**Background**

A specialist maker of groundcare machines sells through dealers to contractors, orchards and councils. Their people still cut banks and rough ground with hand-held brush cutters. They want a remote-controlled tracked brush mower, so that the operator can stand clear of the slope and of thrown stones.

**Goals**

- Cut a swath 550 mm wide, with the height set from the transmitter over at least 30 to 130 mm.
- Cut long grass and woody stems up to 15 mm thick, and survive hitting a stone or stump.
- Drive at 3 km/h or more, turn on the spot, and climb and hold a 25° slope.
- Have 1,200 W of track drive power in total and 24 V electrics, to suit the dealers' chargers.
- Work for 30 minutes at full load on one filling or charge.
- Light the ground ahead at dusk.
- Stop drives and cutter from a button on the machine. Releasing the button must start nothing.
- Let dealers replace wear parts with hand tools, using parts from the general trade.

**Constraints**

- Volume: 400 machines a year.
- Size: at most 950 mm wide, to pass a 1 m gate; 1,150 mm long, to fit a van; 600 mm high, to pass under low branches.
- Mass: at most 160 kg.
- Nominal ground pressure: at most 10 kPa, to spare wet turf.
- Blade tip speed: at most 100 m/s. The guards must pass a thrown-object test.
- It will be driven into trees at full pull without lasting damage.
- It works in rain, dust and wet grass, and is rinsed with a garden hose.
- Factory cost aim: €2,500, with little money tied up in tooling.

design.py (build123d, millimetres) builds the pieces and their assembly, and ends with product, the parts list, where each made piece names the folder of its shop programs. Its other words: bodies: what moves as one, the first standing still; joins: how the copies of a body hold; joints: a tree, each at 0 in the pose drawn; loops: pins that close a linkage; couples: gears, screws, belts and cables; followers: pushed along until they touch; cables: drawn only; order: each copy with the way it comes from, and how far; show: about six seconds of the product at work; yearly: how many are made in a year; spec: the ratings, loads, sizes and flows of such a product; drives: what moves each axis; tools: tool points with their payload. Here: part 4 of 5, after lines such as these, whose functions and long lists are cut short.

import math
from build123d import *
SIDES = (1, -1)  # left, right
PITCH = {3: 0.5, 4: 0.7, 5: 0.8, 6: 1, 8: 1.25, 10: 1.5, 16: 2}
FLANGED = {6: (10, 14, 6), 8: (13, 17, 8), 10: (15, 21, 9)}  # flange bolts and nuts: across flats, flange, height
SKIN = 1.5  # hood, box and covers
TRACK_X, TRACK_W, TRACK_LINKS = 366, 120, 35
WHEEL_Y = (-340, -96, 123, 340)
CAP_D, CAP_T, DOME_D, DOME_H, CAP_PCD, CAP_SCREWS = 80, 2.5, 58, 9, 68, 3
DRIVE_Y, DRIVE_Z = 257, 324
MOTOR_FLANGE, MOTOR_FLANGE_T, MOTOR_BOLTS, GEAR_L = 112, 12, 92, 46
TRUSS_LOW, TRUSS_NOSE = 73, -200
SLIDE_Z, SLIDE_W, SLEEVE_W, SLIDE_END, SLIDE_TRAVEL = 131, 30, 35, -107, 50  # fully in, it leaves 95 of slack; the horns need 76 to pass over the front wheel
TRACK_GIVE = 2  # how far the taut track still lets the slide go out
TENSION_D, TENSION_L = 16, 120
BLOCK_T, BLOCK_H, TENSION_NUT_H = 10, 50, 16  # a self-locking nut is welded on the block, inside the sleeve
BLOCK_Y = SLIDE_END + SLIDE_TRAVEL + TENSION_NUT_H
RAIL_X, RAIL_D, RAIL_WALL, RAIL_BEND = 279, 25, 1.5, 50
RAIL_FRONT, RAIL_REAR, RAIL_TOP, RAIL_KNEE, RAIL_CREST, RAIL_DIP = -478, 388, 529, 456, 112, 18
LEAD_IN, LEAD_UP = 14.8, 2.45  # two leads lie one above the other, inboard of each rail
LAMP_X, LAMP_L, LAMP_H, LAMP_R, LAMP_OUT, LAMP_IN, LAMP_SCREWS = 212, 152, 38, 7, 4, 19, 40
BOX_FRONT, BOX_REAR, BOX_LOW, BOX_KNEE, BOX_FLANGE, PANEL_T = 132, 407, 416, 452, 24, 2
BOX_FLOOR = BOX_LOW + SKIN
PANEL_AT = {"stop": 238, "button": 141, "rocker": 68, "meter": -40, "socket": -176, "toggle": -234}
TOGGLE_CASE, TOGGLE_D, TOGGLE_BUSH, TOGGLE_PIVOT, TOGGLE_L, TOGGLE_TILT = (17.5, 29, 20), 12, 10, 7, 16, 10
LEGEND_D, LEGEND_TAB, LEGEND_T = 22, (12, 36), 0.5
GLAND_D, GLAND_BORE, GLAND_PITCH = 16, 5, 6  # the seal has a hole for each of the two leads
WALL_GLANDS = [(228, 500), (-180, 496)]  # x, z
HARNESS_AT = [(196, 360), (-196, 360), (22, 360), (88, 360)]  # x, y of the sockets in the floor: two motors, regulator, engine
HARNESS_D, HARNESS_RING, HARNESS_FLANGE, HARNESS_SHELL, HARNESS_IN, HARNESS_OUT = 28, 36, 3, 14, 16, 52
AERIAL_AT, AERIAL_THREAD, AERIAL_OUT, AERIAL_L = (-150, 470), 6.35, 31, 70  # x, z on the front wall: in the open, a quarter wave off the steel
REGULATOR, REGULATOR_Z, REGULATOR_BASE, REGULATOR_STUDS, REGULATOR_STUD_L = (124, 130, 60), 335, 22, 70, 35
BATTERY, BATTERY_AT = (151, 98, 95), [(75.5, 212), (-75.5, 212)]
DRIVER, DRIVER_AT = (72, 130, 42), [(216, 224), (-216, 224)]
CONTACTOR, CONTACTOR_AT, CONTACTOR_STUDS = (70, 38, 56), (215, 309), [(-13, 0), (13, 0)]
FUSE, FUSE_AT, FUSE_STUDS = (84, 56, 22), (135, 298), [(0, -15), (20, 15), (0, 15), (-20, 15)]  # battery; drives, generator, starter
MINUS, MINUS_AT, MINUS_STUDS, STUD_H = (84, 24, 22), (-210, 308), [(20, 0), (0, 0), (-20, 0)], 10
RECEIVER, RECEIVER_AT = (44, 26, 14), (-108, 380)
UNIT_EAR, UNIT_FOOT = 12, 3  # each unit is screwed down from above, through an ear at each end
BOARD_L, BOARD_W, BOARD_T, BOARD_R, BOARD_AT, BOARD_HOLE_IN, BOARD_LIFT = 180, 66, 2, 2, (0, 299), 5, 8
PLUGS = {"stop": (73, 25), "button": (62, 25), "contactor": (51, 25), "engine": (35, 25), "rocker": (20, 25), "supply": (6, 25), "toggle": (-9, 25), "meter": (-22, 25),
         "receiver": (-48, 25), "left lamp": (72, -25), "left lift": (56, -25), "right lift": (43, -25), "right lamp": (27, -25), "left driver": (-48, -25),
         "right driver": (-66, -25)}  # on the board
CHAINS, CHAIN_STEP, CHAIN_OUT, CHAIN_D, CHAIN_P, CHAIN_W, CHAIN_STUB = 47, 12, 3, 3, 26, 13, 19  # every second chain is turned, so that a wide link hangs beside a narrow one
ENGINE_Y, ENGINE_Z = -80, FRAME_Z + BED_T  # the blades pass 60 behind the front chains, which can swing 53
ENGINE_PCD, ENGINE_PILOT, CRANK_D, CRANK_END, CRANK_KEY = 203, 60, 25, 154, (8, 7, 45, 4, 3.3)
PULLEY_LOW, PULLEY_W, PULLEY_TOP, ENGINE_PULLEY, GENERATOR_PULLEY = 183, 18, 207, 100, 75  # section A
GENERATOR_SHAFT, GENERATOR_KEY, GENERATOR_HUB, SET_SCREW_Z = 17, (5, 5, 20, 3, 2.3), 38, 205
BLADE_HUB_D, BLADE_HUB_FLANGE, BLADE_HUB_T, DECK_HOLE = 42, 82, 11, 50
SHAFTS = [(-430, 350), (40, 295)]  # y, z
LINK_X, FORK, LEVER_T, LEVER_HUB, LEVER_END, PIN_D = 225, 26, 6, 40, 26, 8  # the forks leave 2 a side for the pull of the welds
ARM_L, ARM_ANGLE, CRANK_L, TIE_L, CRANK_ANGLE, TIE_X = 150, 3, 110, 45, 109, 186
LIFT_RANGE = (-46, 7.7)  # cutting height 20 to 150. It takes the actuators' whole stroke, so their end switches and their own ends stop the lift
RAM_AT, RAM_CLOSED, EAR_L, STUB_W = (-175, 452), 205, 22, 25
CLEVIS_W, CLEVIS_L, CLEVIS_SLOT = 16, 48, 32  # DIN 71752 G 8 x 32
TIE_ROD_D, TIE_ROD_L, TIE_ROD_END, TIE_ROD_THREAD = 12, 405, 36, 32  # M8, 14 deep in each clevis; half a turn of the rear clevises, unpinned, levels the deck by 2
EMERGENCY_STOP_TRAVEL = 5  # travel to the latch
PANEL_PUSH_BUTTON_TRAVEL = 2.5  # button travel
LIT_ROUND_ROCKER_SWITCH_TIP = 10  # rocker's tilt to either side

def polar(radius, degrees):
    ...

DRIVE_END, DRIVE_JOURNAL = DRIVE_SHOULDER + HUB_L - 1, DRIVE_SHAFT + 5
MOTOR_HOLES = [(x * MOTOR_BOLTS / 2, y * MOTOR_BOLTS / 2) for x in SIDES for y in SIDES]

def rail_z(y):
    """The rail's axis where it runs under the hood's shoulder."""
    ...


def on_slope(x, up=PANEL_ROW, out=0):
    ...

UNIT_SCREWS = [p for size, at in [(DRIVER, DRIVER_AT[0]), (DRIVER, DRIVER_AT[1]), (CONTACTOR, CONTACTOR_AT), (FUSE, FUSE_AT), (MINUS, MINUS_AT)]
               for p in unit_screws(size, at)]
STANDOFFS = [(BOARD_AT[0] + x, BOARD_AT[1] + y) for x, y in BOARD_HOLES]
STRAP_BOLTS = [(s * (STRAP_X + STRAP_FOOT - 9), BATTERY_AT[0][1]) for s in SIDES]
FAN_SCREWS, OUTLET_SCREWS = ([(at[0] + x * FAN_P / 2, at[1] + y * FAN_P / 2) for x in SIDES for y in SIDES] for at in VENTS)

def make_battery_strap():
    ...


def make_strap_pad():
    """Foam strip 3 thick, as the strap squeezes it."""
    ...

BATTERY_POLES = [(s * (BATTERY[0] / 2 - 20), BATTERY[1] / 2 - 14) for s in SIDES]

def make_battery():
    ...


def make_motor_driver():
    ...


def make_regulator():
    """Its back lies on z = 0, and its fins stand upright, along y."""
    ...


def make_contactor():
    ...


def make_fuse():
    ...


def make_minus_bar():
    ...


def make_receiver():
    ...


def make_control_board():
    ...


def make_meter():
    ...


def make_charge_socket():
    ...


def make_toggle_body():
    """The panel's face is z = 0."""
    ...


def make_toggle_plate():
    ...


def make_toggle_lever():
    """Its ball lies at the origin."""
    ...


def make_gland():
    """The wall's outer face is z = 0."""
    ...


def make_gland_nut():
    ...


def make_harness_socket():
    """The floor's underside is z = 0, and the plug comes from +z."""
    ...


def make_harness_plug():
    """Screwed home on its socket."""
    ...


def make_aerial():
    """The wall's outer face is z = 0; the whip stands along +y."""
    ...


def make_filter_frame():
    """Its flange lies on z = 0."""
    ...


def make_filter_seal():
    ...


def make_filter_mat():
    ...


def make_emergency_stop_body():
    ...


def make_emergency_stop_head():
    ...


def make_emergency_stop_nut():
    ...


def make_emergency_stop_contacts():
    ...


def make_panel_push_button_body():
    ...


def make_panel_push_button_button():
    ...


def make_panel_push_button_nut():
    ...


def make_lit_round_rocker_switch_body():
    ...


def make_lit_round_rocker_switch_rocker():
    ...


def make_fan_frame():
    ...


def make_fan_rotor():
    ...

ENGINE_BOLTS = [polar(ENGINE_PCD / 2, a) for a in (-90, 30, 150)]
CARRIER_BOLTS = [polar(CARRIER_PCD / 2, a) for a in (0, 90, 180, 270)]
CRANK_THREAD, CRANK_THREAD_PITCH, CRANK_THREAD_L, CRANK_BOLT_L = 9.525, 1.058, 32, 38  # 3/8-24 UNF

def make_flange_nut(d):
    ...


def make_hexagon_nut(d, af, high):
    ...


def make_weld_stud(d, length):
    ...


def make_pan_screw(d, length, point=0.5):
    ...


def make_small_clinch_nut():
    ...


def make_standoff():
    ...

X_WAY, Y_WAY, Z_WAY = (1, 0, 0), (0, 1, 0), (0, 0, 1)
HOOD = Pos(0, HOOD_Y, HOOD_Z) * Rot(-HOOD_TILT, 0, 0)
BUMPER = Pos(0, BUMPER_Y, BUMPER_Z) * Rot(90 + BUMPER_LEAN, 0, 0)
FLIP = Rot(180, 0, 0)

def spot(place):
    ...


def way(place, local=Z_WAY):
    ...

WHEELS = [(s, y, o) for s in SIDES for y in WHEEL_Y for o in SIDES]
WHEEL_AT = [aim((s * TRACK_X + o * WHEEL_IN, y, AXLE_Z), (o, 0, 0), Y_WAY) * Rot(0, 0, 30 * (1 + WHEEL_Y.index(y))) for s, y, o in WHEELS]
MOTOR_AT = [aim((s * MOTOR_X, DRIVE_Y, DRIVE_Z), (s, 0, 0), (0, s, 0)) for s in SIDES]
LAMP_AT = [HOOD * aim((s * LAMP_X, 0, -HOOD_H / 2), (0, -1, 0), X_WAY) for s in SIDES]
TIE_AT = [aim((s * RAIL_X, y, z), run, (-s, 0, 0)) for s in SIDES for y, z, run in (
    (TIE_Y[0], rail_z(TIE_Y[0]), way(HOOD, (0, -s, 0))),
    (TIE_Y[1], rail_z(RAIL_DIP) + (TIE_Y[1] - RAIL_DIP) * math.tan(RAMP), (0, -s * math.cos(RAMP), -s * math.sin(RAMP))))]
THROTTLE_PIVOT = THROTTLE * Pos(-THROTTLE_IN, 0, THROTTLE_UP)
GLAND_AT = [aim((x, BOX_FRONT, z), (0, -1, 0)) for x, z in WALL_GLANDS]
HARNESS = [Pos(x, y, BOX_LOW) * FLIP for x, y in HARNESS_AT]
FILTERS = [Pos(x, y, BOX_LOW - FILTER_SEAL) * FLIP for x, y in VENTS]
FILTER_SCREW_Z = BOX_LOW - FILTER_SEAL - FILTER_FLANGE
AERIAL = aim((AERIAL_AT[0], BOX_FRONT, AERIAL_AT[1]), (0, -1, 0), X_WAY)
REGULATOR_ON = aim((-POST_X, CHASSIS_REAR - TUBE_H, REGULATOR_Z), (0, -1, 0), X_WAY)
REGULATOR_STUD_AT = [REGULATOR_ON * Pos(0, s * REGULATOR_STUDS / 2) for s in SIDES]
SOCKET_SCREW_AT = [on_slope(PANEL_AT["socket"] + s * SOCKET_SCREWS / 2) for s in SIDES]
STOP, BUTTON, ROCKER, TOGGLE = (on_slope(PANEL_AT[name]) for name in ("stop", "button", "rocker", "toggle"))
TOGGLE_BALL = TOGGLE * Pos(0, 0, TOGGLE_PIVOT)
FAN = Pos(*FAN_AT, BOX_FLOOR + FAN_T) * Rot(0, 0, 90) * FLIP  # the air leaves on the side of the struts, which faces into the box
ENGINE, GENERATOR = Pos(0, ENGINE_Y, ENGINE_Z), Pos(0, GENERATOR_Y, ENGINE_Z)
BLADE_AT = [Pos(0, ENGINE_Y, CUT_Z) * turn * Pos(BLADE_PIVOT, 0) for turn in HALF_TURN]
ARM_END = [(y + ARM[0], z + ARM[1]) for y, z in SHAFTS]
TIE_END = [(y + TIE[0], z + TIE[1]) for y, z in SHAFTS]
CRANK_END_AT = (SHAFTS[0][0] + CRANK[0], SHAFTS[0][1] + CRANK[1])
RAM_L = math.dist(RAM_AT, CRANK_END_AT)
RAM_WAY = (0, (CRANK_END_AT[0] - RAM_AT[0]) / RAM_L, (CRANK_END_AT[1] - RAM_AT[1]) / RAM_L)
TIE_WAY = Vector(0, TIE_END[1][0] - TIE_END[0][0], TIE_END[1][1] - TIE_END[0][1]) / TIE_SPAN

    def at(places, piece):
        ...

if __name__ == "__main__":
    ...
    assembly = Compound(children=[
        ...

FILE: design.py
        *at([Pos(*p, BOX_FLOOR) for p in BATTERY_AT], make_battery()),  # Battery
        Pos(0, BATTERY_AT[0][1], BOX_FLOOR) * make_battery_strap(),  # Battery strap-1
        Pos(0, BATTERY_AT[0][1], BOX_FLOOR) * make_strap_pad(),  # Strap pad-1
        *at([Pos(*p, BOX_FLOOR + SKIN) for p in STRAP_BOLTS], m6_bolt),  # Strap bolt
        *at([Pos(*p, BOX_LOW) * FLIP for p in STRAP_BOLTS], make_flange_nut(6)),  # Strap nut
        *at([Pos(*p, BOX_FLOOR) for p in DRIVER_AT], make_motor_driver()),  # Motor driver
        Pos(*CONTACTOR_AT, BOX_FLOOR) * make_contactor(),  # Contactor-1
        REGULATOR_ON * make_regulator(),  # Regulator-1

        *at(REGULATOR_STUD_AT, make_weld_stud(6, REGULATOR_STUD_L)),  # Regulator stud
        *at([p * Pos(0, 0, REGULATOR_BASE) for p in REGULATOR_STUD_AT], make_flange_nut(6)),  # Regulator nut
        Pos(*FUSE_AT, BOX_FLOOR) * make_fuse(),  # Main fuse-1
        Pos(*MINUS_AT, BOX_FLOOR) * make_minus_bar(),  # Minus bar-1
        Pos(*RECEIVER_AT, BOX_FLOOR) * make_receiver(),  # Receiver-1
        FAN * make_fan_frame(),  # Fan frame-1
        FAN * make_fan_rotor(),  # Fan rotor-1
        *at(FILTERS, make_filter_frame()),  # Filter frame
        *at(FILTERS, make_filter_mat()),  # Filter mat
        *at(FILTERS, make_filter_seal()),  # Filter seal
        *at([Pos(*p, FILTER_SCREW_Z) * FLIP for p in FAN_SCREWS], make_pan_screw(5, 12, 2)),  # Fan screw
        *at([Pos(*p, BOX_FLOOR + UNIT_FOOT) for p in UNIT_SCREWS] + [Pos(*p, FILTER_SCREW_Z) * FLIP for p in OUTLET_SCREWS], make_pan_screw(4, 8)),  # Unit screw
        *at([Pos(*p, BOX_LOW) * FLIP for p in UNIT_SCREWS] + [Pos(*p, BOX_FLOOR) for p in OUTLET_SCREWS], make_small_clinch_nut()),  # Unit nut
        *at([Pos(*p, BOX_LOW) for p in STANDOFFS], make_standoff()),  # Standoff
        Pos(*BOARD_AT, BOX_LOW + BOARD_LIFT) * make_control_board(),  # Control board-1
        *at([Pos(*p, BOX_LOW + BOARD_LIFT + BOARD_T) for p in STANDOFFS], make_pan_screw(3, 6)),  # Board screw
        *at(GLAND_AT, make_gland()),  # Cable gland
        *at([g * Pos(0, 0, -SKIN) * FLIP for g in GLAND_AT], make_gland_nut()),  # Gland nut
        *at(HARNESS, make_harness_socket()),  # Harness socket
        *at([h * Pos(0, 0, -SKIN) * FLIP for h in HARNESS], make_hexagon_nut(HARNESS_D, 34, 5)),  # Harness nut
        *at(HARNESS, make_harness_plug()),  # Harness plug
        AERIAL * make_aerial(),  # Aerial-1
        AERIAL * Pos(0, 0, -SKIN) * FLIP * make_hexagon_nut(AERIAL_THREAD, 8, 2),  # Aerial nut-1
        STOP * make_emergency_stop_body(),  # Stop body-1
        STOP * make_emergency_stop_head(),  # Stop head-1
        STOP * make_emergency_stop_nut(),  # Stop nut-1
        STOP * make_emergency_stop_contacts(),  # Stop contacts-1
        BUTTON * make_panel_push_button_body(),  # Start button body-1
        BUTTON * make_panel_push_button_button(),  # Start button-1
        BUTTON * make_panel_push_button_nut(),  # Start button nut-1
        ROCKER * make_lit_round_rocker_switch_body(),  # Lamp switch body-1
        ROCKER * make_lit_round_rocker_switch_rocker(),  # Lamp switch rocker-1
        TOGGLE * make_toggle_body(),  # Main switch body-1
        TOGGLE_BALL * Rot(TOGGLE_TILT, 0, 0) * make_toggle_lever(),  # Main switch lever-1
        TOGGLE * make_toggle_plate(),  # Main switch plate-1
        TOGGLE * Pos(0, 0, LEGEND_T) * make_hexagon_nut(TOGGLE_D, 14, 2.5),  # Main switch nut-1
        on_slope(PANEL_AT["meter"]) * make_meter(),  # Battery meter-1
        on_slope(PANEL_AT["socket"]) * make_charge_socket(),  # Charging socket-1
        *at([p * Pos(0, 0, 3) for p in SOCKET_SCREW_AT], make_pan_screw(3, 10)),  # Socket screw
        *at([p * Pos(0, 0, -PANEL_T) * FLIP for p in SOCKET_SCREW_AT], make_hexagon_nut(3, 5.5, 2.4)),  # Socket nut
    ])


# ---------------------------------------------------------------- product

YELLOW, GREY, BLACK = "#f7c600 paint", "#44474f paint", "#1c1d20 paint"
STEEL = "mild steel S235"


def made(finish, *names, material=STEEL):
    return {name: {"folder": name.lower().replace(" ", "_"), "material": material, "finish": finish} for name in names}


def thread(male, d, start, end, pitch=None):
    return {"male": male, "d": d, "pitch": pitch or PITCH[d], "from": list(start), "to": list(end)}


def tapped(d, spots, z0, z1):
    return [thread(False, d, (x, y, z0), (x, y, z1)) for x, y in spots]


def bought(name, material, finish, grams, **more):
    return {"bought": name, "material": material, "finish": finish, "grams": grams, **more}


def flange_bolt(d, length):
    grams = round((d * d * length + 2 * d ** 3) * 0.0056, 1)
    return bought(f"flange bolt DIN 6921 M{d} x {length}, 8.8, zinc-plated", "steel", "zinc steel", grams, threads=[thread(True, d, (0, 0, 0), (0, 0, -length))])


def flange_nut(d):
    return bought(f"serrated flange nut DIN 6923 M{d}, zinc-plated", "steel", "zinc steel", round(0.014 * d ** 3, 1), threads=tapped(d, [(0, 0)], 0, FLANGED[d][2]))


def n(name, *numbers):
    return [f"{name}-{k}" for k in numbers]


def upto(name, count):
    return n(name, *range(1, count + 1))


BEARING = "sealed ball bearing 6204-2RS, 20 x 47 x 14"
GEARMOTOR = "brushless gear motor 24 V 600 W, 3000 rpm, planetary gearbox 32:1, Hall sensors, spring brake, IP65"
PETROL = "petrol engine 224 cc, 4.5 kW, vertical shaft 25 mm, 24 V electric start, tank 1.5 L"
ALTERNATOR = "permanent-magnet generator 28 V 1500 W, three-phase, open, with potted windings and sealed bearings, shaft 17 mm"
ACTUATOR = "electric linear actuator 24 V, 1500 N, 6 mm/s, stroke 100, eyes 8 mm, self-locking, with adjustable end switches and a sealed plug, IP65"
LAMP = "LED work lamp 6 inch, 24 V 18 W, IP67"
STOP_NAME = "emergency stop button 22 mm, flat 40 mm head with skirt, twist release, 2 NC, IP65"
FAN_NAME = "axial fan 60 x 60 x 25, 24 V, 38 m3/h"
BUTTON_NAME = "panel push button 19 mm, momentary, flush, 5 A, IP65"
ROCKER_NAME = "lit round rocker switch, hole 20, 24 V lamp, 10 A, IP65"
TOGGLE_NAME = "toggle switch with red lever, sealed bush M12 x 0.75, on-off, 20 A at 24 V, IP65"
THROTTLE_NAME = "throttle lever with friction pivot and saddle for 25 tube"
GLAND_NAME = "nylon compression gland M16 x 1.5 with a two-hole seal, clamps two leads of 3.5-5, IP68"
FILTER_NAME = "fan filter 60 mm with a washable foam mat and a seal, IP54"
HARNESS_NAME = "circular connector 28 mm, 3 x 60 A + 7 x 5 A, keyed and coded, IP67: {}"
CHAIN_NAME = "link chain DIN5685-C 3 x 26, {} links, zinc-plated"

pieces = {
    **made(GREY, "Side member", "Front member", "Rear member", "Outrigger", "Outrigger gusset", "Motor mount", "Box post", "Bumper lug", "Bumper", "Bumper hoop",
           "Hood shoulder", "Rim wall", "Left cheek", "Right cheek", "Lamp holder"),
    **made(YELLOW, "Truss plate", "Frame spine", "Frame cap", "Bulkhead", "Sleeve", "Tension block", "Axle", "Slide", "Slide plug", "Axle hanger", "Side rail", "Rail foot",
           "Hood side", "Rim top", "Nose", "Nose top", "Box tray", "Control panel", "Box end", "Battery cleat", "Box lid", "Rear cover"),
    **made("#2c2f35 paint", "Left lift cheek", "Right lift cheek", "Shaft boss", "Actuator stub", "Actuator ear", "Lift shaft", "Bell crank", "Lift arm", "Tie crank",
           "Deck", "Deck lip", "Deck cross tube", "Deck side tube", "Engine bearer", "Front stay", "Rear stay", "Engine bed"),
    **made(BLACK, "Side mesh", "Rear mesh", "Sprocket collar"),
    **made(BLACK, "Blade carrier", material="structural steel S355"),
    **made(BLACK, "Battery strap"),
    **made("zinc steel", "Engine pulley", "Generator pulley", "Blade hub", material="steel C45"),
    **made("blackened steel", "Blade bush", material="alloy steel 42CrMo4"),
    **made("blackened steel", "Blade", material="alloy steel 42CrMo4"),
    **made("#1c1d20 plastic", "Wheel", material="PBT-GF30"),  # it doesn't swell in wet grass, so the bearing stays tight
    **made("#1c1d20 plastic", "Hub cap", material="PA6-GF30"),
    **made("#565b68 paint", "Sprocket", material="ductile iron"),
    **made("green", "Control board", material="FR4"),
    **made(GREY, "Chassis sleeve"),
    **made("#2c2f35 paint", "Bearer sleeve", "Actuator post", "Belt hatch"),
    **made("zinc steel", "Tie rod"),
    **made(GREY, "Drive strut"),
    **made(YELLOW, "Lid ledge"),
    "Lid gasket": bought("self-adhesive closed-cell EPDM foam strip, 2 thick", "foam", "black rubber", 8),
    "Filter frame": bought(FILTER_NAME, "pa6", "black plastic", 9),
    "Filter mat": bought(FILTER_NAME, "foam", "dark grey plastic", 0.5),
    "Filter seal": bought(FILTER_NAME, "foam", "black rubber", 0.3),
    "Harness socket": bought(HARNESS_NAME.format("panel socket"), "pa6", "black plastic", 32,
                             threads=[thread(True, HARNESS_D, (0, 0, a), (0, 0, b), 1.5) for a, b in ((0, -HARNESS_IN), (HARNESS_FLANGE, HARNESS_FLANGE + HARNESS_SHELL))]),
    "Harness nut": bought("locknut M28 x 1.5, nylon", "pa6", "black plastic", 2.3, threads=[thread(False, HARNESS_D, (0, 0, 0), (0, 0, 5), 1.5)]),
    "Harness plug": bought(HARNESS_NAME.format("plug for leads of 13 to 16"), "pa6", "black plastic", 45,
                           threads=[thread(False, HARNESS_D, (0, 0, HARNESS_FLANGE + 2), (0, 0, HARNESS_FLANGE + HARNESS_SHELL), 1.5)]),
    "Aerial": bought("whip aerial 2.4 GHz on a sealed elbow, bulkhead thread 1/4-36", "brass", "black plastic", 9, threads=[thread(True, AERIAL_THREAD, (0, 0, 0), (0, 0, -8), 0.706)]),
    "Aerial nut": bought("bulkhead nut 1/4-36", "brass", "nickel", 0.4, threads=[thread(False, AERIAL_THREAD, (0, 0, 0), (0, 0, 2), 0.706)]),
    "Regulator stud": bought(f"weld stud ISO 13918 PT M6 x {REGULATOR_STUD_L}", "steel", "steel", 6.5, threads=[thread(True, 6, (0, 0, 1), (0, 0, REGULATOR_STUD_L))]),
    "Regulator nut": flange_nut(6),
    "Unit nut": {"bought": "CLINCH M4"},
    "Motor washer": {"bought": "ISO7089 M8"},
    "Lift washer": {"bought": "ISO7089 M8"},
    "Main switch plate": bought("on-off plate for a toggle switch, hole 12", "aluminium", "aluminium", 0.6),
    "Hatch nut": bought("hexagon weld nut DIN 929 M6", "steel", "#2c2f35 paint", 2.8, threads=tapped(6, [(0, 0)], 0, 5)),
    "Lead clip": bought("self-adhesive clip for a 5 mm lead", "pa6", "black plastic", 0.5),
    "Fan frame": bought(FAN_NAME, "pbt, glass-filled", "black plastic", 37.7),
    "Fan rotor": bought(FAN_NAME, "pbt, glass-filled, on a steel ring magnet", "dark grey plastic", 26),
    "Fan screw": bought("self-tapping fan screw 5 x 12, for holes of 4.3", "steel", "zinc steel", 2.7, threads=[thread(True, 5, (0, 0, 0), (0, 0, -12), -1.6)]),
    "Outrigger plug": bought("ribbed insert for 40 x 20 x 2 tube, flat head", "polyethylene", "black plastic", 4.5),
    "Bumper plug": bought("ribbed insert for round 20 x 3 tube, flat head", "polyethylene", "#44474f plastic", 1.2),
    "Weld nut": bought("hexagon weld nut DIN 929 M8", "steel", YELLOW, 5.3, threads=tapped(8, [(0, 0)], 0, 6.5)),
    "Strap pad": bought("self-adhesive EPDM foam strip 30 x 3", "rubber", "black rubber", 7),
    "Track": bought("endless rubber track 120 x 60 x 35, steel cords and cores", "rubber", "black rubber", 6000),
    "Bearing inner ring": bought(BEARING, "steel", "steel", 36),
    "Bearing outer ring": bought(BEARING, "steel", "steel", 72),
    "Circlip": bought("shaft circlip DIN 471 20 x 1.2, groove 19 x 1.3", "spring steel", "blackened spring steel", 1.3),
    "Cap screw": {"bought": "TAPPING 4.2x13"},
    "Tension screw": {"bought": f"ISO4017 M{TENSION_D}x{TENSION_L}", "material": "steel", "finish": YELLOW},
    "Tension nut": bought("all-metal prevailing torque nut DIN 980 V M16, plain", "steel", "steel", 36, threads=tapped(TENSION_D, [(0, 0)], 0, TENSION_NUT_H)),
    "Gearmotor gear": bought(GEARMOTOR, "cast iron", BLACK, 2500, threads=tapped(8, MOTOR_HOLES, 0, -MOTOR_FLANGE_T)),
    "Gearmotor motor": bought(GEARMOTOR, "aluminium", BLACK, 2700),
    "Gearmotor brake": bought(GEARMOTOR, "aluminium", "#55585e paint", 600),
    "Gearmotor shaft": bought(GEARMOTOR, "steel", "steel", 400, threads=tapped(8, [(0, 0)], DRIVE_END, DRIVE_END - 19)),
    "Sprocket key": bought("parallel key DIN 6885 A 8 x 7 x 45", "steel", "steel", 19),
    "Crank key": bought("parallel key DIN 6885 A 8 x 7 x 45", "steel", "steel", 19),
    "Generator key": bought("parallel key DIN 6885 A 5 x 5 x 20", "steel", "steel", 3.7),
    "Sprocket screw": {"bought": "ISO4762 M8x25"},
    "Shaft bush": bought("flanged plain bush 16 x 18 x 12, flange 24, plastic", "filled pa6 with solid lubricant", "dark grey plastic", 1.2),
    "Stay bush": bought("flanged plain bush 8 x 10 x 10, flange 15, plastic", "filled pa6 with solid lubricant", "dark grey plastic", 0.6),
    "Clevis": bought("clevis DIN 71752 G 8 x 32, zinc-plated", "steel", "zinc steel", 54, threads=tapped(8, [(0, 0)], CLEVIS_L, CLEVIS_SLOT)),
    "Clevis nut": {"bought": "ISO4035 M8"},
    "Actuator housing": bought(ACTUATOR, "aluminium and zinc", "aluminium", 720),
    "Actuator rod": bought(ACTUATOR, "stainless steel", "chrome", 280),
    "Lift pin": bought("clevis pin ISO2341 B 8 x 45, 2 mm cross hole, zinc-plated", "free-cutting steel", "zinc steel", 21),
    "Clevis pin": bought("clevis pin ISO2341 B 8 x 22, 2 mm cross hole, zinc-plated", "free-cutting steel", "zinc steel", 12),
    "Split pin": bought("opened split pin ISO1234 2 x 16, in 8 mm pin, zinc-plated steel", "mild steel", "zinc steel", 0.4, flexible=True),
    "Motor bolt": {"bought": "ISO4762 M8x16"}, "Carrier bolt": flange_bolt(8, 16), "Engine bolt": flange_bolt(8, 20), "Generator bolt": flange_bolt(8, 25),
    "Chassis bolt": flange_bolt(8, 35), "Bed bolt": flange_bolt(8, 50), "Blade bolt": {"bought": "ISO10642 M10x30"},  # class 10.9
    "Lid bolt": flange_bolt(6, 12), "Strap bolt": flange_bolt(6, 12), "Hatch bolt": flange_bolt(6, 12), "Cover bolt": flange_bolt(6, 20),
    "Chassis nut": flange_nut(8), "Bed nut": flange_nut(8), "Generator nut": flange_nut(8), "Strap nut": flange_nut(6),
    "Centre bolt": bought("flange bolt 3/8-24 UNF x 1 1/2, grade 8", "steel", "zinc steel", 30, threads=[thread(True, CRANK_THREAD, (0, 0, 0), (0, 0, -CRANK_BOLT_L), CRANK_THREAD_PITCH)]),
    "Blade nut": bought("all-metal prevailing torque nut DIN 980 V M10, class 10, zinc flake", "steel", "zinc steel", 11, threads=tapped(10, [(0, 0)], 0, 10)),
    "Pulley screw": {"bought": "ISO4026 M5x8"},
    "Front chain": bought(CHAIN_NAME.format(3), "steel", "zinc steel", 9.4),
    "Rear chain": bought(CHAIN_NAME.format(4), "steel", "zinc steel", 13.3),
    "Engine block": bought(PETROL, "aluminium", "#55585e paint", 11100, threads=tapped(8, ENGINE_BOLTS, 0, 20)),
    "Engine cowl": bought(PETROL, "pa6", "black plastic", 2000),
    "Engine silencer": bought(PETROL, "steel", "blackened steel", 800),
    "Crankshaft": bought(PETROL, "steel", "steel", 540, threads=[thread(False, CRANK_THREAD, (0, 0, CRANK_END - ENGINE_Z), (0, 0, CRANK_END - ENGINE_Z + CRANK_THREAD_L), CRANK_THREAD_PITCH)]),
    "Generator": bought(ALTERNATOR, "aluminium", "#55585e paint", 3350),
    "Generator shaft": bought(ALTERNATOR, "steel", "steel", 150),
    "V-belt": bought("cogged V-belt AX, 13 x 8, inside length 710", "rubber", "black rubber", 78),
    "Lamp housing": bought(LAMP, "aluminium", BLACK, 130, threads=tapped(5, [(s * LAMP_SCREWS / 2, 0) for s in SIDES], -LAMP_IN, 9 - LAMP_IN)),
    "Lamp reflector": bought(LAMP, "pc", "white plastic", 25),
    "Lamp lens": bought(LAMP, "pc", "clear", 8),
    "Lamp screw": {"bought": "ISO7045 M5x8"},
    "Cable tie": bought("cable tie 4.8 x 200, nylon", "pa6", "white plastic", 1, flexible=True),
    "Throttle body": bought(THROTTLE_NAME, "zinc", "zinc steel", 70),
    "Throttle lever": bought(THROTTLE_NAME, "pa6", "black plastic", 25),
    "Throttle band": bought("band clip for 25 tube, 10 x 0.8, for a screw M4", "steel", "zinc steel", 6.5, flexible=True),
    "Band screw": {"bought": "ISO7045 M4x10"},
    "Band nut": {"bought": "ISO4032 M4"},
    "Clinch nut": {"bought": "CLINCH M6"},
    "Rivet nut": bought("blind rivet nut M6, flat head, sheet 0.5-3, steel", "zinc steel", "zinc steel", 4.3, threads=tapped(6, [(0, 0)], -7.5, -14)),
    "Battery": bought("sealed lead-acid traction battery 12 V 12 Ah, 151 x 98 x 95, M5 terminals", "abs", "black plastic", 3500),
    "Motor driver": bought("brushless motor driver 24 V 60 A peak, Hall inputs, brake output, potted", "aluminium", "aluminium", 420),
    "Contactor": bought("dc contactor 24 V 150 A, sealed", "pa6", "black plastic", 300),
    "Regulator": bought("three-phase rectifier-regulator 27.3 V 50 A, temperature-compensated, potted in a finned casting, IP67", "aluminium", BLACK, 1100),
    "Main fuse": bought("fuse block with a common stud, MIDI fuses 80 A, 60 A and 40 A, and two blade fuses 15 A", "pa6", "black plastic", 140),
    "Minus bar": bought("insulated bus bar 150 A, three M6 studs", "pa6", "black plastic", 70),
    "Receiver": bought("radio receiver 2.4 GHz, 6 channels, 5 V, with failsafe", "abs", "black plastic", 15),
    "Unit screw": {"bought": "ISO7045 M4x8"},
    "Standoff": {"bought": "STANDOFF M3x8"},
    "Board screw": {"bought": "ISO7045 M3x6"},
    "Cable gland": bought(GLAND_NAME, "pa6", "black plastic", 6, threads=[thread(True, GLAND_D, (0, 0, 0), (0, 0, -8), 1.5)]),
    "Gland nut": bought("gland locknut M16 x 1.5, nylon", "pa6", "black plastic", 1.3, threads=[thread(False, GLAND_D, (0, 0, 0), (0, 0, 5), 1.5)]),
    "Stop body": bought(STOP_NAME, "pa6", "yellow plastic", 14, threads=[thread(True, 22, (0, 0, -13), (0, 0, -0.5), 1.5)]),
    "Stop head": bought(STOP_NAME, "pa6", "red plastic", 14),
    "Stop nut": bought(STOP_NAME, "pa6", "grey plastic", 4, threads=[thread(False, 22, (0, 0, -8), (0, 0, -2), 1.5)]),
    "Stop contacts": bought(STOP_NAME, "pa6", "grey plastic", 28),
    "Start button body": bought(BUTTON_NAME, "stainless steel 304", "stainless steel", 22, threads=[thread(True, 19, (0, 0, 0), (0, 0, -16), 1)]),
    "Start button": bought(BUTTON_NAME, "stainless steel 304", "stainless steel", 3.6),
    "Start button nut": bought(BUTTON_NAME, "nickel brass", "nickel", 4.2, threads=[thread(False, 19, (0, 0, -2), (0, 0, -5), 1)]),
    "Lamp switch body": bought(ROCKER_NAME, "pa6", "black plastic", 4.6),
    "Lamp switch rocker": bought(ROCKER_NAME, "pc", "red plastic", 1.6),
    "Main switch body": bought(TOGGLE_NAME, "thermoset plastic", "nickel", 20, threads=[thread(True, TOGGLE_D, (0, 0, TOGGLE_BUSH), (0, 0, -PANEL_T), 0.75)]),
    "Main switch lever": bought(TOGGLE_NAME, "brass", "red plastic", 4.5),
    "Main switch nut": bought("panel nut M12 x 0.75, nickel-plated", "brass", "nickel", 1.2, threads=[thread(False, TOGGLE_D, (0, 0, 0), (0, 0, 2.5), 0.75)]),
    "Battery meter": bought("snap-in battery meter 24 V, LCD, with a sealed face and gasket, IP65", "abs", "light grey plastic", 22),
    "Charging socket": bought("charging socket 24 V 10 A with gasket and sealing flap, IP65 when closed", "pa6", "black plastic", 14),
    "Socket screw": {"bought": "ISO7045 M3x10"},
    "Socket nut": {"bought": "ISO4032 M3"},
}
pieces["Tie rod"]["threads"] = [thread(True, 8, (0, 0, s * TIE_ROD_L / 2), (0, 0, s * (TIE_ROD_L / 2 - TIE_ROD_THREAD))) for s in SIDES]
pieces["Blade hub"]["threads"] = tapped(8, CARRIER_BOLTS, 0, BLADE_HUB_T)
pieces["Generator pulley"]["threads"] = [thread(False, 5, (GENERATOR_HUB / 2, 0, SET_SCREW_Z - PULLEY_LOW), (GENERATOR_SHAFT / 2 + GENERATOR_KEY[4], 0, SET_SCREW_Z - PULLEY_LOW))]


HANDS = list(enumerate(("left", "right"), 1))
WHEEL_NAMES = [f"{'left' if s > 0 else 'right'} {'outer' if s == o else 'inner'} wheel {WHEEL_Y.index(y) + 1}" for s, y, o in WHEELS]


def pinned(*numbers):
    return n("Lift pin", *numbers) + n("Lift washer", *numbers) + n("Split pin", *numbers)


bodies = {
    "frame": ["Side member-1"],
    "front shaft": ["Lift shaft-1", *upto("Bell crank", 4), *n("Tie crank", 1, 3), *pinned(1, 3, 5, 7)],
    "rear shaft": ["Lift shaft-2", *upto("Lift arm", 4), *n("Tie crank", 2, 4)],
    "deck": ["Deck-1", *upto("Deck lip", 2), *upto("Front chain", CHAINS), *upto("Rear chain", CHAINS), *upto("Deck cross tube", 2), *upto("Deck side tube", 2),
             *upto("Engine bearer", 2), *upto("Bearer sleeve", 6), *upto("Front stay", 2), *upto("Rear stay", 2), *upto("Stay bush", 8), *pinned(2, 6),
             "Belt hatch-1", *upto("Hatch nut", 6), *upto("Hatch bolt", 6), "Engine bed-1", *upto("Bed bolt", 6), *upto("Bed nut", 6),
             "Engine block-1", "Engine cowl-1", "Engine silencer-1", *upto("Engine bolt", 3), "Generator-1", *upto("Generator bolt", 4), *upto("Generator nut", 4), "V-belt-1"],
    "cutter": ["Crankshaft-1", "Crank key-1", "Engine pulley-1", "Blade hub-1", "Blade carrier-1", *upto("Carrier bolt", 4), "Centre bolt-1",
               *upto("Blade bush", 2), *upto("Blade bolt", 2), *upto("Blade nut", 2)],
    "generator rotor": ["Generator shaft-1", "Generator key-1", "Generator pulley-1", "Pulley screw-1"],
    "blade 1": ["Blade-1"], "blade 2": ["Blade-2"],
    "throttle lever": ["Throttle lever-1"], "stop head": ["Stop head-1"], "start button": ["Start button-1"],
    "lamp rocker": ["Lamp switch rocker-1"], "main lever": ["Main switch lever-1"], "fan": ["Fan rotor-1"],
}
for k, hand in HANDS:
    front, both = (8 * k - 7, 8 * k - 6), (2 * k - 1, 2 * k)
    bodies[f"{hand} sprocket"] = [f"{name}-{k}" for name in ("Gearmotor shaft", "Sprocket key", "Sprocket", "Sprocket collar", "Sprocket screw")]
    bodies[f"{hand} slide"] = [f"Slide-{k}", f"Slide plug-{k}", *n("Axle hanger", *both), f"Axle-{4 * k - 3}", *n("Bearing inner ring", *front), *n("Circlip", *front)]
    bodies[f"{hand} tension screw"] = [f"Tension screw-{k}"]
    bodies[f"{hand} tie rod"] = [f"Tie rod-{k}", *n("Clevis", *both), *n("Clevis nut", *both), *n("Clevis pin", *both), *n("Split pin", *(8 + j for j in both))]
    bodies[f"{hand} actuator"] = [f"Actuator housing-{k}"]
    bodies[f"{hand} actuator rod"] = [f"Actuator rod-{k}"]
for k, name in enumerate(WHEEL_NAMES, 1):
    bodies[name] = [f"Wheel-{k}", f"Bearing outer ring-{k}", f"Hub cap-{k}", *n("Cap screw", 3 * k - 2, 3 * k - 1, 3 * k)]


def joined(how, one, *others):
    return [[one, other, how] for other in others]


FLOOR_NUTS = upto("Unit nut", len(UNIT_SCREWS + OUTLET_SCREWS))
UNIT_NUTS, OUTLET_NUTS = FLOOR_NUTS[:len(UNIT_SCREWS)], FLOOR_NUTS[len(UNIT_SCREWS):]

# Welds are MAG fillets, stitched on the thin sheet, and the box's seams are sealed before painting; meshes and lamp holders are spot welded, the studs stud welded.
joins = [
    *joined("weld", "Bumper-1", "Bumper hoop-1", *upto("Bumper lug", 2)),
    *joined("press", "Bumper-1", *upto("Bumper plug", 2)),
    *joined("weld", "Front member-1", *upto("Side member", 2), *upto("Bumper lug", 2), *n("Chassis sleeve", 7, 9)),
    *joined("weld", "Rear member-1", *upto("Side member", 2), *upto("Box post", 2), *n("Chassis sleeve", 8, 10)),
    *joined("weld", "Lift shaft-1", *upto("Bell crank", 4), *n("Tie crank", 1, 3)),
    *joined("weld", "Lift shaft-2", *upto("Lift arm", 4), *n("Tie crank", 2, 4)),
    *joined("weld", "Deck-1", *upto("Deck lip", 2), *upto("Deck cross tube", 2), *upto("Deck side tube", 2), *upto("Engine bearer", 2), *upto("Hatch nut", 6)),
    *joined("weld", "Deck lip-1", *upto("Front chain", CHAINS)),
    *joined("weld", "Deck lip-2", *upto("Rear chain", CHAINS)),
    *joined("weld", "Nose-1", "Nose top-1", "Left cheek-1", "Right cheek-1"),
    *joined("weld", "Box tray-1", "Control panel-1", *upto("Box end", 2), *upto("Battery cleat", 2)),
    *joined("weld", "Box post-2", *upto("Regulator stud", 2)),
    *joined("glue", "Box lid-1", "Lid gasket-1"),
    *joined("weld", "Control panel-1", *upto("Box end", 2)),
    *joined("weld", "Rear cover-1", "Rear mesh-1"),
    *joined("press", "Box tray-1", *n("Clinch nut", 1, 2), *upto("Standoff", 4), *UNIT_NUTS, *OUTLET_NUTS),
    *joined("press", "Control panel-1", *n("Clinch nut", 3, 4)),
    *joined("snap", "Control panel-1", "Battery meter-1", "Lamp switch body-1"),
    *joined("crimp", "Rear member-1", *n("Rivet nut", 1, 3)),
    *joined("glue", "Box tray-1", "Receiver-1"),  # on foam tape
    *joined("glue", "Battery strap-1", "Strap pad-1"),
    *joined("clamp", "Throttle band-1", "Side rail-1", "Throttle body-1"),
    *[[f"Wheel-{k}", f"Bearing outer ring-{k}", "press"] for k in range(1, len(WHEELS) + 1)],
    *[[f"Axle-{(k + 1) // 2}", f"Circlip-{k}", "snap"] for k in range(1, len(WHEELS) + 1)],
    *[[f"Shaft boss-{k}", f"Shaft bush-{k}", "press"] for k in range(1, 5)],
    *[[f"Outrigger-{k}", f"Outrigger plug-{k}", "press"] for k in range(1, 5)],
    *[[f"Rail foot-{k}", f"Weld nut-{k}", "weld"] for k in range(1, 5)],
]
for k, hand in HANDS:
    both, three, cheek = (2 * k - 1, 2 * k), range(3 * k - 2, 3 * k + 1), f"{hand.title()} cheek-1"
    joins += [
        *joined("weld", f"Side member-{k}", *n("Outrigger", *both), f"Motor mount-{k}", *n("Chassis sleeve", *three)),
        *joined("weld", f"Outrigger gusset-{k}", f"Side member-{k}", *n("Outrigger", *both)),
        *joined("weld", f"Drive strut-{k}", f"Side member-{k}", f"Truss plate-{k + 1}"),
        *joined("weld", f"Lid ledge-{k}", f"Box end-{k}"),
        *joined("weld", f"Sleeve-{k}", f"Bulkhead-{k}", f"Tension block-{k}"),
        *joined("weld", f"Tension block-{k}", f"Tension nut-{k}"),
        *[j for p in n("Truss plate", *both) for j in joined("weld", p, f"Frame spine-{k}", f"Frame cap-{k}", f"Bulkhead-{k}", f"Tension block-{k}", *n("Axle", *range(4 * k - 2, 4 * k + 1)), *n("Outrigger", *both))],
        *joined("weld", f"Slide-{k}", f"Slide plug-{k}", *n("Axle hanger", *both)),
        *joined("weld", f"Axle-{4 * k - 3}", *n("Axle hanger", *both)),
        *joined("weld", f"{hand.title()} lift cheek-1", *n("Shaft boss", *both), f"Actuator stub-{k}", f"Actuator post-{k}"),
        *joined("weld", f"Actuator stub-{k}", *n("Actuator ear", *both), f"Actuator post-{k}"),
        *joined("weld", f"Deck side tube-{k}", f"Front stay-{k}", f"Rear stay-{k}", *upto("Deck cross tube", 2)),
        *joined("weld", f"Engine bearer-{k}", *upto("Deck cross tube", 2), *n("Bearer sleeve", *three)),
        *joined("press", f"Front stay-{k}", *n("Stay bush", 4 * k - 3, 4 * k - 2)),
        *joined("press", f"Rear stay-{k}", *n("Stay bush", 4 * k - 1, 4 * k)),
        *joined("weld", f"Side rail-{k}", *n("Rail foot", *both), f"Hood shoulder-{k}", f"Box end-{k}"),
        *joined("weld", f"Hood side-{k}", f"Side mesh-{k}", f"Hood shoulder-{k}", cheek),
        *joined("weld", f"Rim top-{k}", f"Hood shoulder-{k}", f"Rim wall-{k}", cheek),
        *joined("weld", cheek, f"Lamp holder-{k}", f"Hood shoulder-{k}"),
        *joined("weld", "Nose top-1", f"Rim wall-{k}"),
        *joined("crimp", f"Box post-{k}", f"Rivet nut-{2 * k}"),
        *joined("glue", f"Hood shoulder-{k}", *n("Lead clip", *both)),
        *joined("tie", f"Side rail-{k}", *n("Cable tie", *both)),
    ]


def hinge(name, on, moves, at, axis=X_WAY, **more):
    return {"name": name, "type": "hinge", "on": on, "moves": moves, "at": list(at), "axis": list(axis), **more}


def slide(name, on, moves, at, axis, travel, **more):
    return {**hinge(name, on, moves, at, axis, **more), "type": "slide", "range": list(travel)}


def ram_travel(angle):
    y, z = polar(CRANK_L, CRANK_ANGLE + angle)
    return round(math.dist(RAM_AT, (SHAFTS[0][0] + y, SHAFTS[0][1] + z)) - RAM_L, 2)


joints = [
    hinge("lift", "frame", "front shaft", (0, *SHAFTS[0]), range=list(LIFT_RANGE)),
    hinge("rear lift", "frame", "rear shaft", (0, *SHAFTS[1])),
    hinge("deck swing", "front shaft", "deck", (0, *ARM_END[0])),
    hinge("cutter", "deck", "cutter", spot(ENGINE), (0, 0, -1)),
    hinge("generator", "deck", "generator rotor", spot(GENERATOR), (0, 0, -1)),
    *[hinge(f"blade {k}", "cutter", f"blade {k}", spot(place), Z_WAY, holds_by="load") for k, place in enumerate(BLADE_AT, 1)],
    hinge("fan", "frame", "fan", spot(FAN), Z_WAY),
    # The lever pulls the engine's governor through its Bowden cable, whose core is left out
    hinge("throttle", "frame", "throttle lever", spot(THROTTLE_PIVOT), way(THROTTLE_PIVOT, (0, 0, -1)), range=[0, 35], holds_by=["Throttle lever-1", "Throttle body-1"]),
    slide("emergency stop", "frame", "stop head", spot(STOP), way(STOP, (0, 0, -1)), (0, EMERGENCY_STOP_TRAVEL), holds_by=["Stop head-1", "Stop body-1"]),
    slide("start", "frame", "start button", spot(BUTTON), way(BUTTON, (0, 0, -1)), (0, PANEL_PUSH_BUTTON_TRAVEL), holds_by=["Start button-1", "Start button body-1"]),
    hinge("lamp switch", "frame", "lamp rocker", spot(ROCKER), way(ROCKER, (-1, 0, 0)), range=[0, 2 * LIT_ROUND_ROCKER_SWITCH_TIP], holds_by=["Lamp switch rocker-1", "Lamp switch body-1"]),
    hinge("main switch", "frame", "main lever", spot(TOGGLE_BALL), X_WAY, range=[0, 2 * TOGGLE_TILT], holds_by=["Main switch lever-1", "Main switch body-1"]),
]
loops = [{"between": ["rear shaft", "deck"], "type": "slot", "at": [0, *ARM_END[1]], "axis": X_WAY, "along": [0, *polar(1, ARM_ANGLE)]}]
couples = [{"follows": "generator", "drive": "cutter", "between": ["Generator pulley-1", "Engine pulley-1"], "belt": "V-belt-1"}]
followers = []
drives = [{"joint": "cutter", "by": ["Engine block-1", "Crankshaft-1"], "rated": 13, "peak": 14, "speed": 18000}]
for (k, hand), s in zip(HANDS, SIDES):
    joints += [
        hinge(f"{hand} track", "frame", f"{hand} sprocket", (s * TRACK_X, DRIVE_Y, DRIVE_Z)),
        {**hinge(f"{hand} tension screw", "frame", f"{hand} tension screw", (s * TRACK_X, BLOCK_Y, SLIDE_Z), (0, -1, 0)), "type": "screw", "pitch": PITCH[TENSION_D],
         "range": [-360 * (BLOCK_Y + 2 - SLIDE_END) / PITCH[TENSION_D], 0], "comes_out": True},
        slide(f"{hand} tensioner", "frame", f"{hand} slide", (s * TRACK_X, TRUSS_NOSE, SLIDE_Z), (0, -1, 0), (-SLIDE_TRAVEL, TRACK_GIVE)),
        hinge(f"{hand} tie rod", "front shaft", f"{hand} tie rod", (s * TIE_X, *TIE_END[0])),
        hinge(f"{hand} actuator swing", "frame", f"{hand} actuator", (s * LINK_X, *RAM_AT)),
        slide(f"{hand} actuator", f"{hand} actuator", f"{hand} actuator rod", (s * LINK_X, *CRANK_END_AT), RAM_WAY, map(ram_travel, LIFT_RANGE)),
    ]
    loops += [{"between": [f"{hand} tie rod", "rear shaft"], "at": [s * TIE_X, *TIE_END[1]], "axis": X_WAY},
              {"between": [f"{hand} actuator rod", "front shaft"], "at": [s * LINK_X, *CRANK_END_AT], "axis": X_WAY}]
    followers.append({"joint": f"{hand} tensioner", "between": [f"Slide plug-{k}", f"Tension screw-{k}"], "pushed": True})  # the screw pushes it out, against the track
    drives += [  # 600 W at 3000 rpm through 32:1 at 85%: 52 N m at 94 rpm, which is 3.7 km/h
        {"joint": f"{hand} track", "by": [f"Gearmotor gear-{k}", f"Gearmotor shaft-{k}"], "rated": 52, "peak": 104, "speed": 560, "brake": True},
        # 1500 N at 6 mm/s, on a lever of 97 to 110 mm. It has no brake: its screw locks itself
        {"joint": "lift", "by": [f"Actuator housing-{k}", f"Actuator rod-{k}"], "rated": 145, "peak": 145, "speed": 3.1, "brake": True}]
for k, (name, place, (s, y, _)) in enumerate(zip(WHEEL_NAMES, WHEEL_AT, WHEELS), 1):
    hand = name.split()[0]
    joints.append(hinge(name, f"{hand} slide" if y == WHEEL_Y[0] else "frame", name, spot(place)))
    couples.append({"follows": name, "drive": f"{hand} track", "between": [f"Wheel-{k}", f"Sprocket-{1 + (s < 0)}"], "belt": f"Track-{1 + (s < 0)}"})


def put(copies, come=None, travel=60, **more):
    step = {"put": [copies] if isinstance(copies, str) else list(copies), **more}
    return {**step, "from": list(come), "travel": travel} if come else step


def group(name, *steps):
    return {"group": name, "steps": list(steps)}


ABOVE, BELOW, AHEAD, BEHIND = Z_WAY, (0, 0, -1), (0, -1, 0), Y_WAY
OUT = {1: (1, 0, 0), 2: (-1, 0, 0)}  # away from the middle, on the left and on the right
IN = {1: OUT[2], 2: OUT[1]}
HOOD_UP, HOOD_BACK, PANEL_OUT, PANEL_IN = way(HOOD), way(HOOD, Y_WAY), way(STOP), way(STOP, BELOW)


def into_box(copies, first, travel, forward):
    """Down through the open top, then back, then home."""
    return put(copies, path=[[v * travel for v in first], [0, -forward, 0], [0, 0, 130]])


def each_side(steps):
    return [step for k, hand in HANDS for step in steps(k, hand)]


def outer_inner(name, k):
    return n(name, *((1, 2) if k == 1 else (4, 3)))


def fit_wheels(side):
    """The outer wheels (1) or the inner ones (-1), each with its bearing, circlip and cap."""
    steps = []
    for o in SIDES:
        row = [k for k, (s, _, facing) in enumerate(WHEELS, 1) if facing == o == s * side]
        for k in row:
            steps += [group(f"wheel {k}", put(f"Wheel-{k}"), put([f"Bearing inner ring-{k}", f"Bearing outer ring-{k}"], (o, 0, 0), 30)), put(f"@wheel {k}", (o, 0, 0), 40)]
        steps += [put([f"{name}-{count * k - j}" for k in row for j in range(count)], (o, 0, 0), 25) for name, count in (("Circlip", 1), ("Hub cap", 1), ("Cap screw", CAP_SCREWS))]
    return steps


# Screws in the tapped holes of cutter, pulley, engine, sprockets and gearmotors go in with medium threadlocker. The weldments are coated before anything is fitted.
order = [
    # Chassis and track frames, welded in a jig
    put("Side member-1"), put("Front member-1", AHEAD), put("Rear member-1", BEHIND), put("Side member-2", OUT[2]), put(upto("Chassis sleeve", 10), ABOVE, 30),
    put(upto("Outrigger", 4) + upto("Motor mount", 2) + upto("Box post", 2), ABOVE), put(upto("Outrigger gusset", 2), ABOVE), put(upto("Regulator stud", 2), AHEAD, 20),
    put(upto("Bumper lug", 2), AHEAD), put("Bumper-1", AHEAD), put("Bumper hoop-1", way(BUMPER, Y_WAY)),
    *each_side(lambda k, hand: [
        group(f"{hand} sleeve", put(f"Tension block-{k}"), put(f"Tension nut-{k}", AHEAD), put(f"Sleeve-{k}", AHEAD), put(f"Bulkhead-{k}", AHEAD)),
        group(f"{hand} track frame", put(outer_inner("Truss plate", k)[1]), put([f"@{hand} sleeve"], OUT[k]), put([f"Frame spine-{k}", f"Frame cap-{k}"], OUT[k]),
              put(outer_inner("Truss plate", k)[0], OUT[k]), put(n("Axle", *range(4 * k - 2, 4 * k + 1)), OUT[k], 100)),
        put(f"@{hand} track frame", BELOW), put(f"Drive strut-{k}", AHEAD, 20)]),
    # Tensioners
    *each_side(lambda k, hand: [
        group(f"{hand} slide", put(f"Slide-{k}"), put(f"Slide plug-{k}", BEHIND), put(n("Axle hanger", 2 * k - 1, 2 * k), BELOW), put(f"Axle-{4 * k - 3}", OUT[k], 100)),
        put(f"@{hand} slide", AHEAD, 130),
        put(f"Tension screw-{k}", path=[[0, 79, 0], [0, 0, -90]])]),
    put(upto("Rivet nut", 4), BEHIND, 30), put(upto("Bumper plug", 2), way(BUMPER, AHEAD), 20), *each_side(lambda k, hand: [put(n("Outrigger plug", 2 * k - 1, 2 * k), OUT[k], 20)]),
    # Wheels, track drives and tracks
    *fit_wheels(-1),
    *each_side(lambda k, hand: [
        put([f"Gearmotor {part}-{k}" for part in ("gear", "motor", "brake", "shaft")], IN[k], 140),
        *[put(n(name, *range(4 * k - 3, 4 * k + 1)), OUT[k], 30) for name in ("Motor washer", "Motor bolt")],
        put(f"Sprocket key-{k}", way(MOTOR_AT[k - 1], X_WAY), 20), put(f"Sprocket-{k}", OUT[k]), put(f"Sprocket collar-{k}", OUT[k]), put(f"Sprocket screw-{k}", OUT[k]),
        put(f"Track-{k}", in_place="wound")]),
    *fit_wheels(1),
    put("Regulator-1", AHEAD, 40), put(upto("Regulator nut", 2), AHEAD, 45),
    # Lift
    *each_side(lambda k, hand: [
        group(f"{hand} lift cheek", put(f"{hand.title()} lift cheek-1"), put(n("Shaft boss", 2 * k - 1, 2 * k) + [f"Actuator stub-{k}"], IN[k]), put(f"Actuator post-{k}", IN[k]),
              put(n("Actuator ear", 2 * k - 1, 2 * k), AHEAD), put(n("Shaft bush", 2 * k - 1, 2 * k), IN[k]))]),
    *[group(name, put(f"Lift shaft-{j}"), *each_side(lambda k, hand: [
        put(f"Tie crank-{2 * k - 2 + j}", OUT[k], 100), put(outer_inner(arm, k)[1], OUT[k], 80), put(outer_inner(arm, k)[0], OUT[k])]))
      for j, name, arm in ((1, "front shaft", "Bell crank"), (2, "rear shaft", "Lift arm"))],
    group("lift", put("@left lift cheek"), put("@front shaft", IN[1], 30), put("@rear shaft", IN[1], 30), put("@right lift cheek", OUT[2], 30)),
    put("@lift", ABOVE, 200), put(upto("Chassis bolt", 6), ABOVE, 50), put(upto("Chassis nut", 6), BELOW, 20),

    # Engine bed, deck and cutter
    group("power unit", put("Engine bed-1"), put(["Engine block-1", "Engine cowl-1", "Engine silencer-1", "Crankshaft-1"], ABOVE, 90), put(upto("Engine bolt", 3), BELOW, 30),
          put(["Generator-1", "Generator shaft-1"], ABOVE), put(upto("Generator bolt", 4), BELOW, 30), put(upto("Generator nut", 4), ABOVE, 20),
          put(["Crank key-1", "Generator key-1"], X_WAY, 8), put(["Engine pulley-1", "Generator pulley-1"], BELOW, 80), put("Pulley screw-1", X_WAY, 30), put("V-belt-1", in_place="wound")),
    group("deck", put("Deck-1"), put(upto("Hatch nut", 6), ABOVE, 20), put(upto("Deck lip", 2), BELOW), put(upto("Deck cross tube", 2), ABOVE), put(upto("Deck side tube", 2) + upto("Engine bearer", 2), ABOVE),
          put(upto("Bearer sleeve", 6), ABOVE, 40), put(upto("Front stay", 2) + upto("Rear stay", 2), ABOVE), put(upto("Front chain", CHAINS) + upto("Rear chain", CHAINS), BELOW),
          put(n("Stay bush", 1, 3, 5, 7), OUT[1], 20), put(n("Stay bush", 2, 4, 6, 8), OUT[2], 20),
          put("@power unit", ABOVE, 200), put(upto("Bed bolt", 6), BELOW), put(upto("Bed nut", 6), ABOVE, 20),
          put("Belt hatch-1", BELOW, 80), put(upto("Hatch bolt", 6), BELOW, 20), put("Blade hub-1", BELOW, 80)),
    put("@deck", BELOW, 520),
    *each_side(lambda k, hand: [
        put(f"Lift pin-{4 * k - 3}", OUT[k], 47), put(f"Lift washer-{4 * k - 3}", IN[k], 10), put(f"Lift pin-{4 * k - 2}", IN[k], 47), put(f"Lift washer-{4 * k - 2}", OUT[k], 10),
        group(f"{hand} tie rod", put(f"Tie rod-{k}"), *[put(f"{name}-{2 * k - 1 + j}", TIE_WAY * -o, 40) for name in ("Clevis nut", "Clevis") for j, o in enumerate(SIDES)]),
        put(f"@{hand} tie rod", ABOVE, 200), put(n("Clevis pin", 2 * k - 1, 2 * k), IN[k], 24),
        put([f"Actuator housing-{k}", f"Actuator rod-{k}"], ABOVE, 120), put(f"Lift pin-{4 * k - 1}", OUT[k], 47), put(f"Lift washer-{4 * k - 1}", IN[k], 10),
        put(f"Lift pin-{4 * k}", IN[k], 47), put(f"Lift washer-{4 * k}", path=[[OUT[k][0] * 7.5, 0, 0], [0, 0, 40]])]),
    put(upto("Split pin", 12), in_place="opened"),
    group("cutter", put("Blade carrier-1"), put(upto("Blade", 2), BELOW), put(upto("Blade bush", 2), BELOW), put(upto("Blade bolt", 2), BELOW), put(upto("Blade nut", 2), ABOVE)),
    put("@cutter", BELOW), put(upto("Carrier bolt", 4) + ["Centre bolt-1"], BELOW),
    # Top: rails, hood and box are one weldment, which is fitted out on the bench. It comes off by four bolts, six plugs and the throttle's band
    *each_side(lambda k, hand: [
        group(f"{hand} cheek", put(f"{hand.title()} cheek-1"), put(f"Lamp holder-{k}", HOOD_BACK)),
        group(f"{hand} hood side", put(f"Hood side-{k}"), put(f"Side mesh-{k}", IN[k]), put(f"Hood shoulder-{k}", IN[k]), put(f"Rim top-{k}", HOOD_UP), put(f"Rim wall-{k}", IN[k]),
              put(f"@{hand} cheek", AHEAD)),
        group(f"{hand} rail", put(f"Side rail-{k}"), put(n("Rail foot", 2 * k - 1, 2 * k), BELOW), put(n("Weld nut", 2 * k - 1, 2 * k), ABOVE, 20))]),
    group("hood", put("@left hood side"), put("Nose-1", AHEAD), put("@right hood side", OUT[2]), put("Nose top-1", HOOD_UP)),
    group("panel", put("Control panel-1"), put(n("Clinch nut", 3, 4), PANEL_IN)),
    group("box", put("Box tray-1"), put(n("Clinch nut", 1, 2), path=[[0, 0, -10], [0, 40, 0], [0, 0, 40]]), put(upto("Standoff", 4) + UNIT_NUTS, BELOW, 20), put(OUTLET_NUTS, ABOVE, 20),
          put(upto("Battery cleat", 2), path=[[0, 0, 20], [0, 30, 0], [0, 0, 130]]),
          put("@panel", BEHIND), put("Box end-1", OUT[1]), put("Box end-2", OUT[2]), put(upto("Lid ledge", 2), ABOVE, 20)),
    group("strap", put("Battery strap-1"), put("Strap pad-1", BELOW, 110)),
    group("top", put("@box"), put("@left rail", OUT[1]), put("@right rail", OUT[2]), put("@hood", HOOD_UP, 250),
          *each_side(lambda k, hand: [put([f"Lamp {part}-{k}" for part in ("housing", "reflector", "lens")], way(LAMP_AT[0]))]), put(upto("Lamp screw", 4), HOOD_BACK, 20),
          put(upto("Lead clip", 4), way(HOOD, BELOW), 20),
          put(n("Cable gland", 1, 2), AHEAD, 20), put(n("Gland nut", 1, 2), path=[[0, 40, 0], [0, 0, 60]]),
          put("Aerial-1", AHEAD, 20), put("Aerial nut-1", path=[[0, 40, 0], [0, 0, 90]]),
          put(upto("Harness socket", len(HARNESS)), BELOW, 25), into_box(upto("Harness nut", len(HARNESS)), ABOVE, 18, 60),
          put(["Stop body-1", "Stop head-1"], PANEL_OUT), into_box("Stop nut-1", PANEL_IN, 16, 70), into_box("Stop contacts-1", PANEL_IN, 4, 70),
          put(["Start button body-1", "Start button-1"], PANEL_OUT), into_box("Start button nut-1", PANEL_IN, 38, 60),
          into_box(["Main switch body-1", "Main switch lever-1"], PANEL_IN, 30, 70), put("Main switch plate-1", PANEL_OUT), put("Main switch nut-1", PANEL_OUT), put(["Lamp switch body-1", "Lamp switch rocker-1"], PANEL_OUT),
          put(["Battery meter-1", "Charging socket-1"], PANEL_OUT), put(upto("Socket screw", 2), PANEL_OUT), into_box(upto("Socket nut", 2), PANEL_IN, 10, 70),
          into_box(["Fan frame-1", "Fan rotor-1"], ABOVE, 1, 110), *[put([f"Filter {part}-{k}" for part in ("frame", "mat", "seal")], BELOW, 20) for k in (1, 2)],
          put(upto("Fan screw", 4) + upto("Unit screw", len(FLOOR_NUTS))[len(UNIT_NUTS):], BELOW, 20),
          into_box("Receiver-1", ABOVE, 10, 90), put(["Main fuse-1", "Minus bar-1", "Contactor-1", *upto("Motor driver", 2)], ABOVE, 140),
          put(upto("Unit screw", len(UNIT_NUTS)), ABOVE, 20), into_box("Control board-1", ABOVE, 15, 20), put(upto("Board screw", 4), ABOVE, 20),
          put("Battery-1", ABOVE, 140), put("Battery-2", ABOVE, 140), put("@strap", ABOVE, 140), put(upto("Strap bolt", 2), ABOVE, 20), put(upto("Strap nut", 2), BELOW, 20)),
    put("@top", path=[[0, 0, 30], [0, -24, 0], [0, 0, 300]]),
    put(n("Chassis bolt", 7, 9), BELOW, 50), put(n("Chassis bolt", 8, 10), path=[[0, 0, -40], [0, 80, 0]]),  # with the deck let down, a straight driver reaches the rear pair too
    put("Harness plug-4", path=[[0, 0, -20], [-40, 0, 0], [0, 100, 0]]), put(upto("Harness plug", 3), path=[[0, 0, -20], [0, 100, 0]]),
    put(["Throttle body-1", "Throttle lever-1"], HOOD_UP), put("Throttle band-1", in_place="opened"), put("Band screw-1", OUT[1], 30), put("Band nut-1", IN[1], 30),
    put(upto("Cable tie", 4), in_place="tied"),
    group("lid", put("Box lid-1"), put("Lid gasket-1", BELOW, 30)), put("@lid", ABOVE), put(n("Lid bolt", 1, 2), ABOVE, 20), put(n("Lid bolt", 3, 4), PANEL_OUT, 20),
    group("rear cover", put("Rear cover-1"), put("Rear mesh-1", AHEAD)), put("@rear cover", BEHIND), put(upto("Cover bolt", 4), BEHIND, 30),
]

RED, DARK = "red rubber", "black rubber"
MAIN_D, POWER_D, STARTER_D, SIGNAL_D, AERIAL_D = 8, 6.5, 5, 3, 2  # 16 mm2; 10 mm2; 6 mm2; 1.5 mm2 or thin multicore; coaxial
MOTOR_CORES_D, MOTOR_LEAD_D, CONDUIT_D = 9.5, 13, 16  # 3 x 4 mm2 and seven thin cores, bare and in their sheath; corrugated conduit


def cable(d, finish, *points):
    """Straight runs through the points, with bends of 3.2 diameters. A point that starts with a body's name moves with that body."""
    marks = [(p[0], Vector(p[1:])) if isinstance(p[0], str) else ("frame", Vector(p)) for p in map(tuple, points)]
    runs = [(b - a).normalized() for (_, a), (_, b) in zip(marks, marks[1:])]
    through = [(*marks[0], runs[0])]
    for (body, corner), before, after in zip(marks[1:], runs, runs[1:]):
        back = 3.2 * d * math.tan(math.radians(before.get_angle(after)) / 2)
        through += [(body, corner - before * back, before), (body, corner + after * back, after)]
    through.append((*marks[-1], runs[-1]))
    return {"d": d, "finish": finish, "through": [[body, [round(v, 2) for v in p], [round(v, 4) for v in run]] for body, p, run in through]}


def rise(p, z):
    return [p, (p[0], p[1], z)]


def arch(a, b, z, *over):
    """Up from a, across at height z, and down to b."""
    return [*rise(a, z), *[(x, y, z) for x, y in over], *rise(b, z)[::-1]]


def terminal(size, at, x, y=0, h=0):
    return at[0] + x, at[1] + y, BOX_FLOOR + size[2] + h


def plug(name, x=0):
    return BOARD_AT[0] + PLUGS[name][0] + x, BOARD_AT[1] + PLUGS[name][1], BOX_LOW + BOARD_LIFT + BOARD_T


def behind(name, depth, x=0):
    """Out of the back of a panel fitting."""
    return [spot(on_slope(PANEL_AT[name] + x, out=-depth - more)) for more in (0, 15)]


def socket(k, x=0, y=0):
    """The back of a socket in the box's floor."""
    return HARNESS_AT[k][0] + x, HARNESS_AT[k][1] + y, BOX_LOW + HARNESS_IN


def hanging(k, z):
    """Down from a plug under the floor."""
    return [(*HARNESS_AT[k], BOX_LOW - HARNESS_OUT), (*HARNESS_AT[k], z)]


def driver(k, x, y):
    return terminal(DRIVER, DRIVER_AT[k], SIDES[k] * x, y)


def lug(start, end):
    """Level out of one stud, and down on to a lower one."""
    return [start, *rise(end, start[2])[::-1]]


def to_rail(k, start, z, tier):
    """From the board, through the front wall, and through the rail's two ties. The upper lead is tier 1, the lower -1."""
    s, (x, middle) = SIDES[k], WALL_GLANDS[k]
    up, high = tier * LEAD_UP, middle + tier * GLAND_PITCH / 2
    ties = [spot(TIE_AT[2 * k + j] * Pos(LEAD_IN, -up, s * along)) for j in (1, 0) for along in (-10 - 14 * j * k, 10)]
    dip = (s * (RAIL_X - LEAD_IN - 4), RAIL_DIP, rail_z(RAIL_DIP) + up)
    loop = [(x, BOX_FRONT - 36, high), (x - s * 12, BOX_FRONT - 66, high + 20)] if k else [(x, BOX_FRONT - 30, high)]
    return [*rise(start, z), (s * 172, start[1], z), (x, BOX_FRONT + 50, high), *loop, *ties[:2], dip, *ties[2:]]


BATTERY_PLUS, LINK_1, LINK_2, BATTERY_MINUS = (terminal(BATTERY, at, *pole, 5) for at in BATTERY_AT for pole in BATTERY_POLES)
FUSE_IN, FUSE_DRIVES, FUSE_GENERATOR, FUSE_STARTER = (terminal(FUSE, FUSE_AT, *stud, STUD_H) for stud in FUSE_STUDS)
FUSE_CHARGER, FUSE_BOARD = (terminal(FUSE, FUSE_AT, s * 20, -10) for s in SIDES)
MINUS_IN, MINUS_MID, MINUS_OUT = (terminal(MINUS, MINUS_AT, *stud, STUD_H) for stud in MINUS_STUDS)
CONTACTOR_IN, CONTACTOR_OUT = (terminal(CONTACTOR, CONTACTOR_AT, *stud, STUD_H - 2) for stud in CONTACTOR_STUDS)
REGULATOR_DC, REGULATOR_AC = (spot(REGULATOR_ON * Pos(REGULATOR[0] / 2, up, REGULATOR_BASE / 2)) for up in (-26, -52))
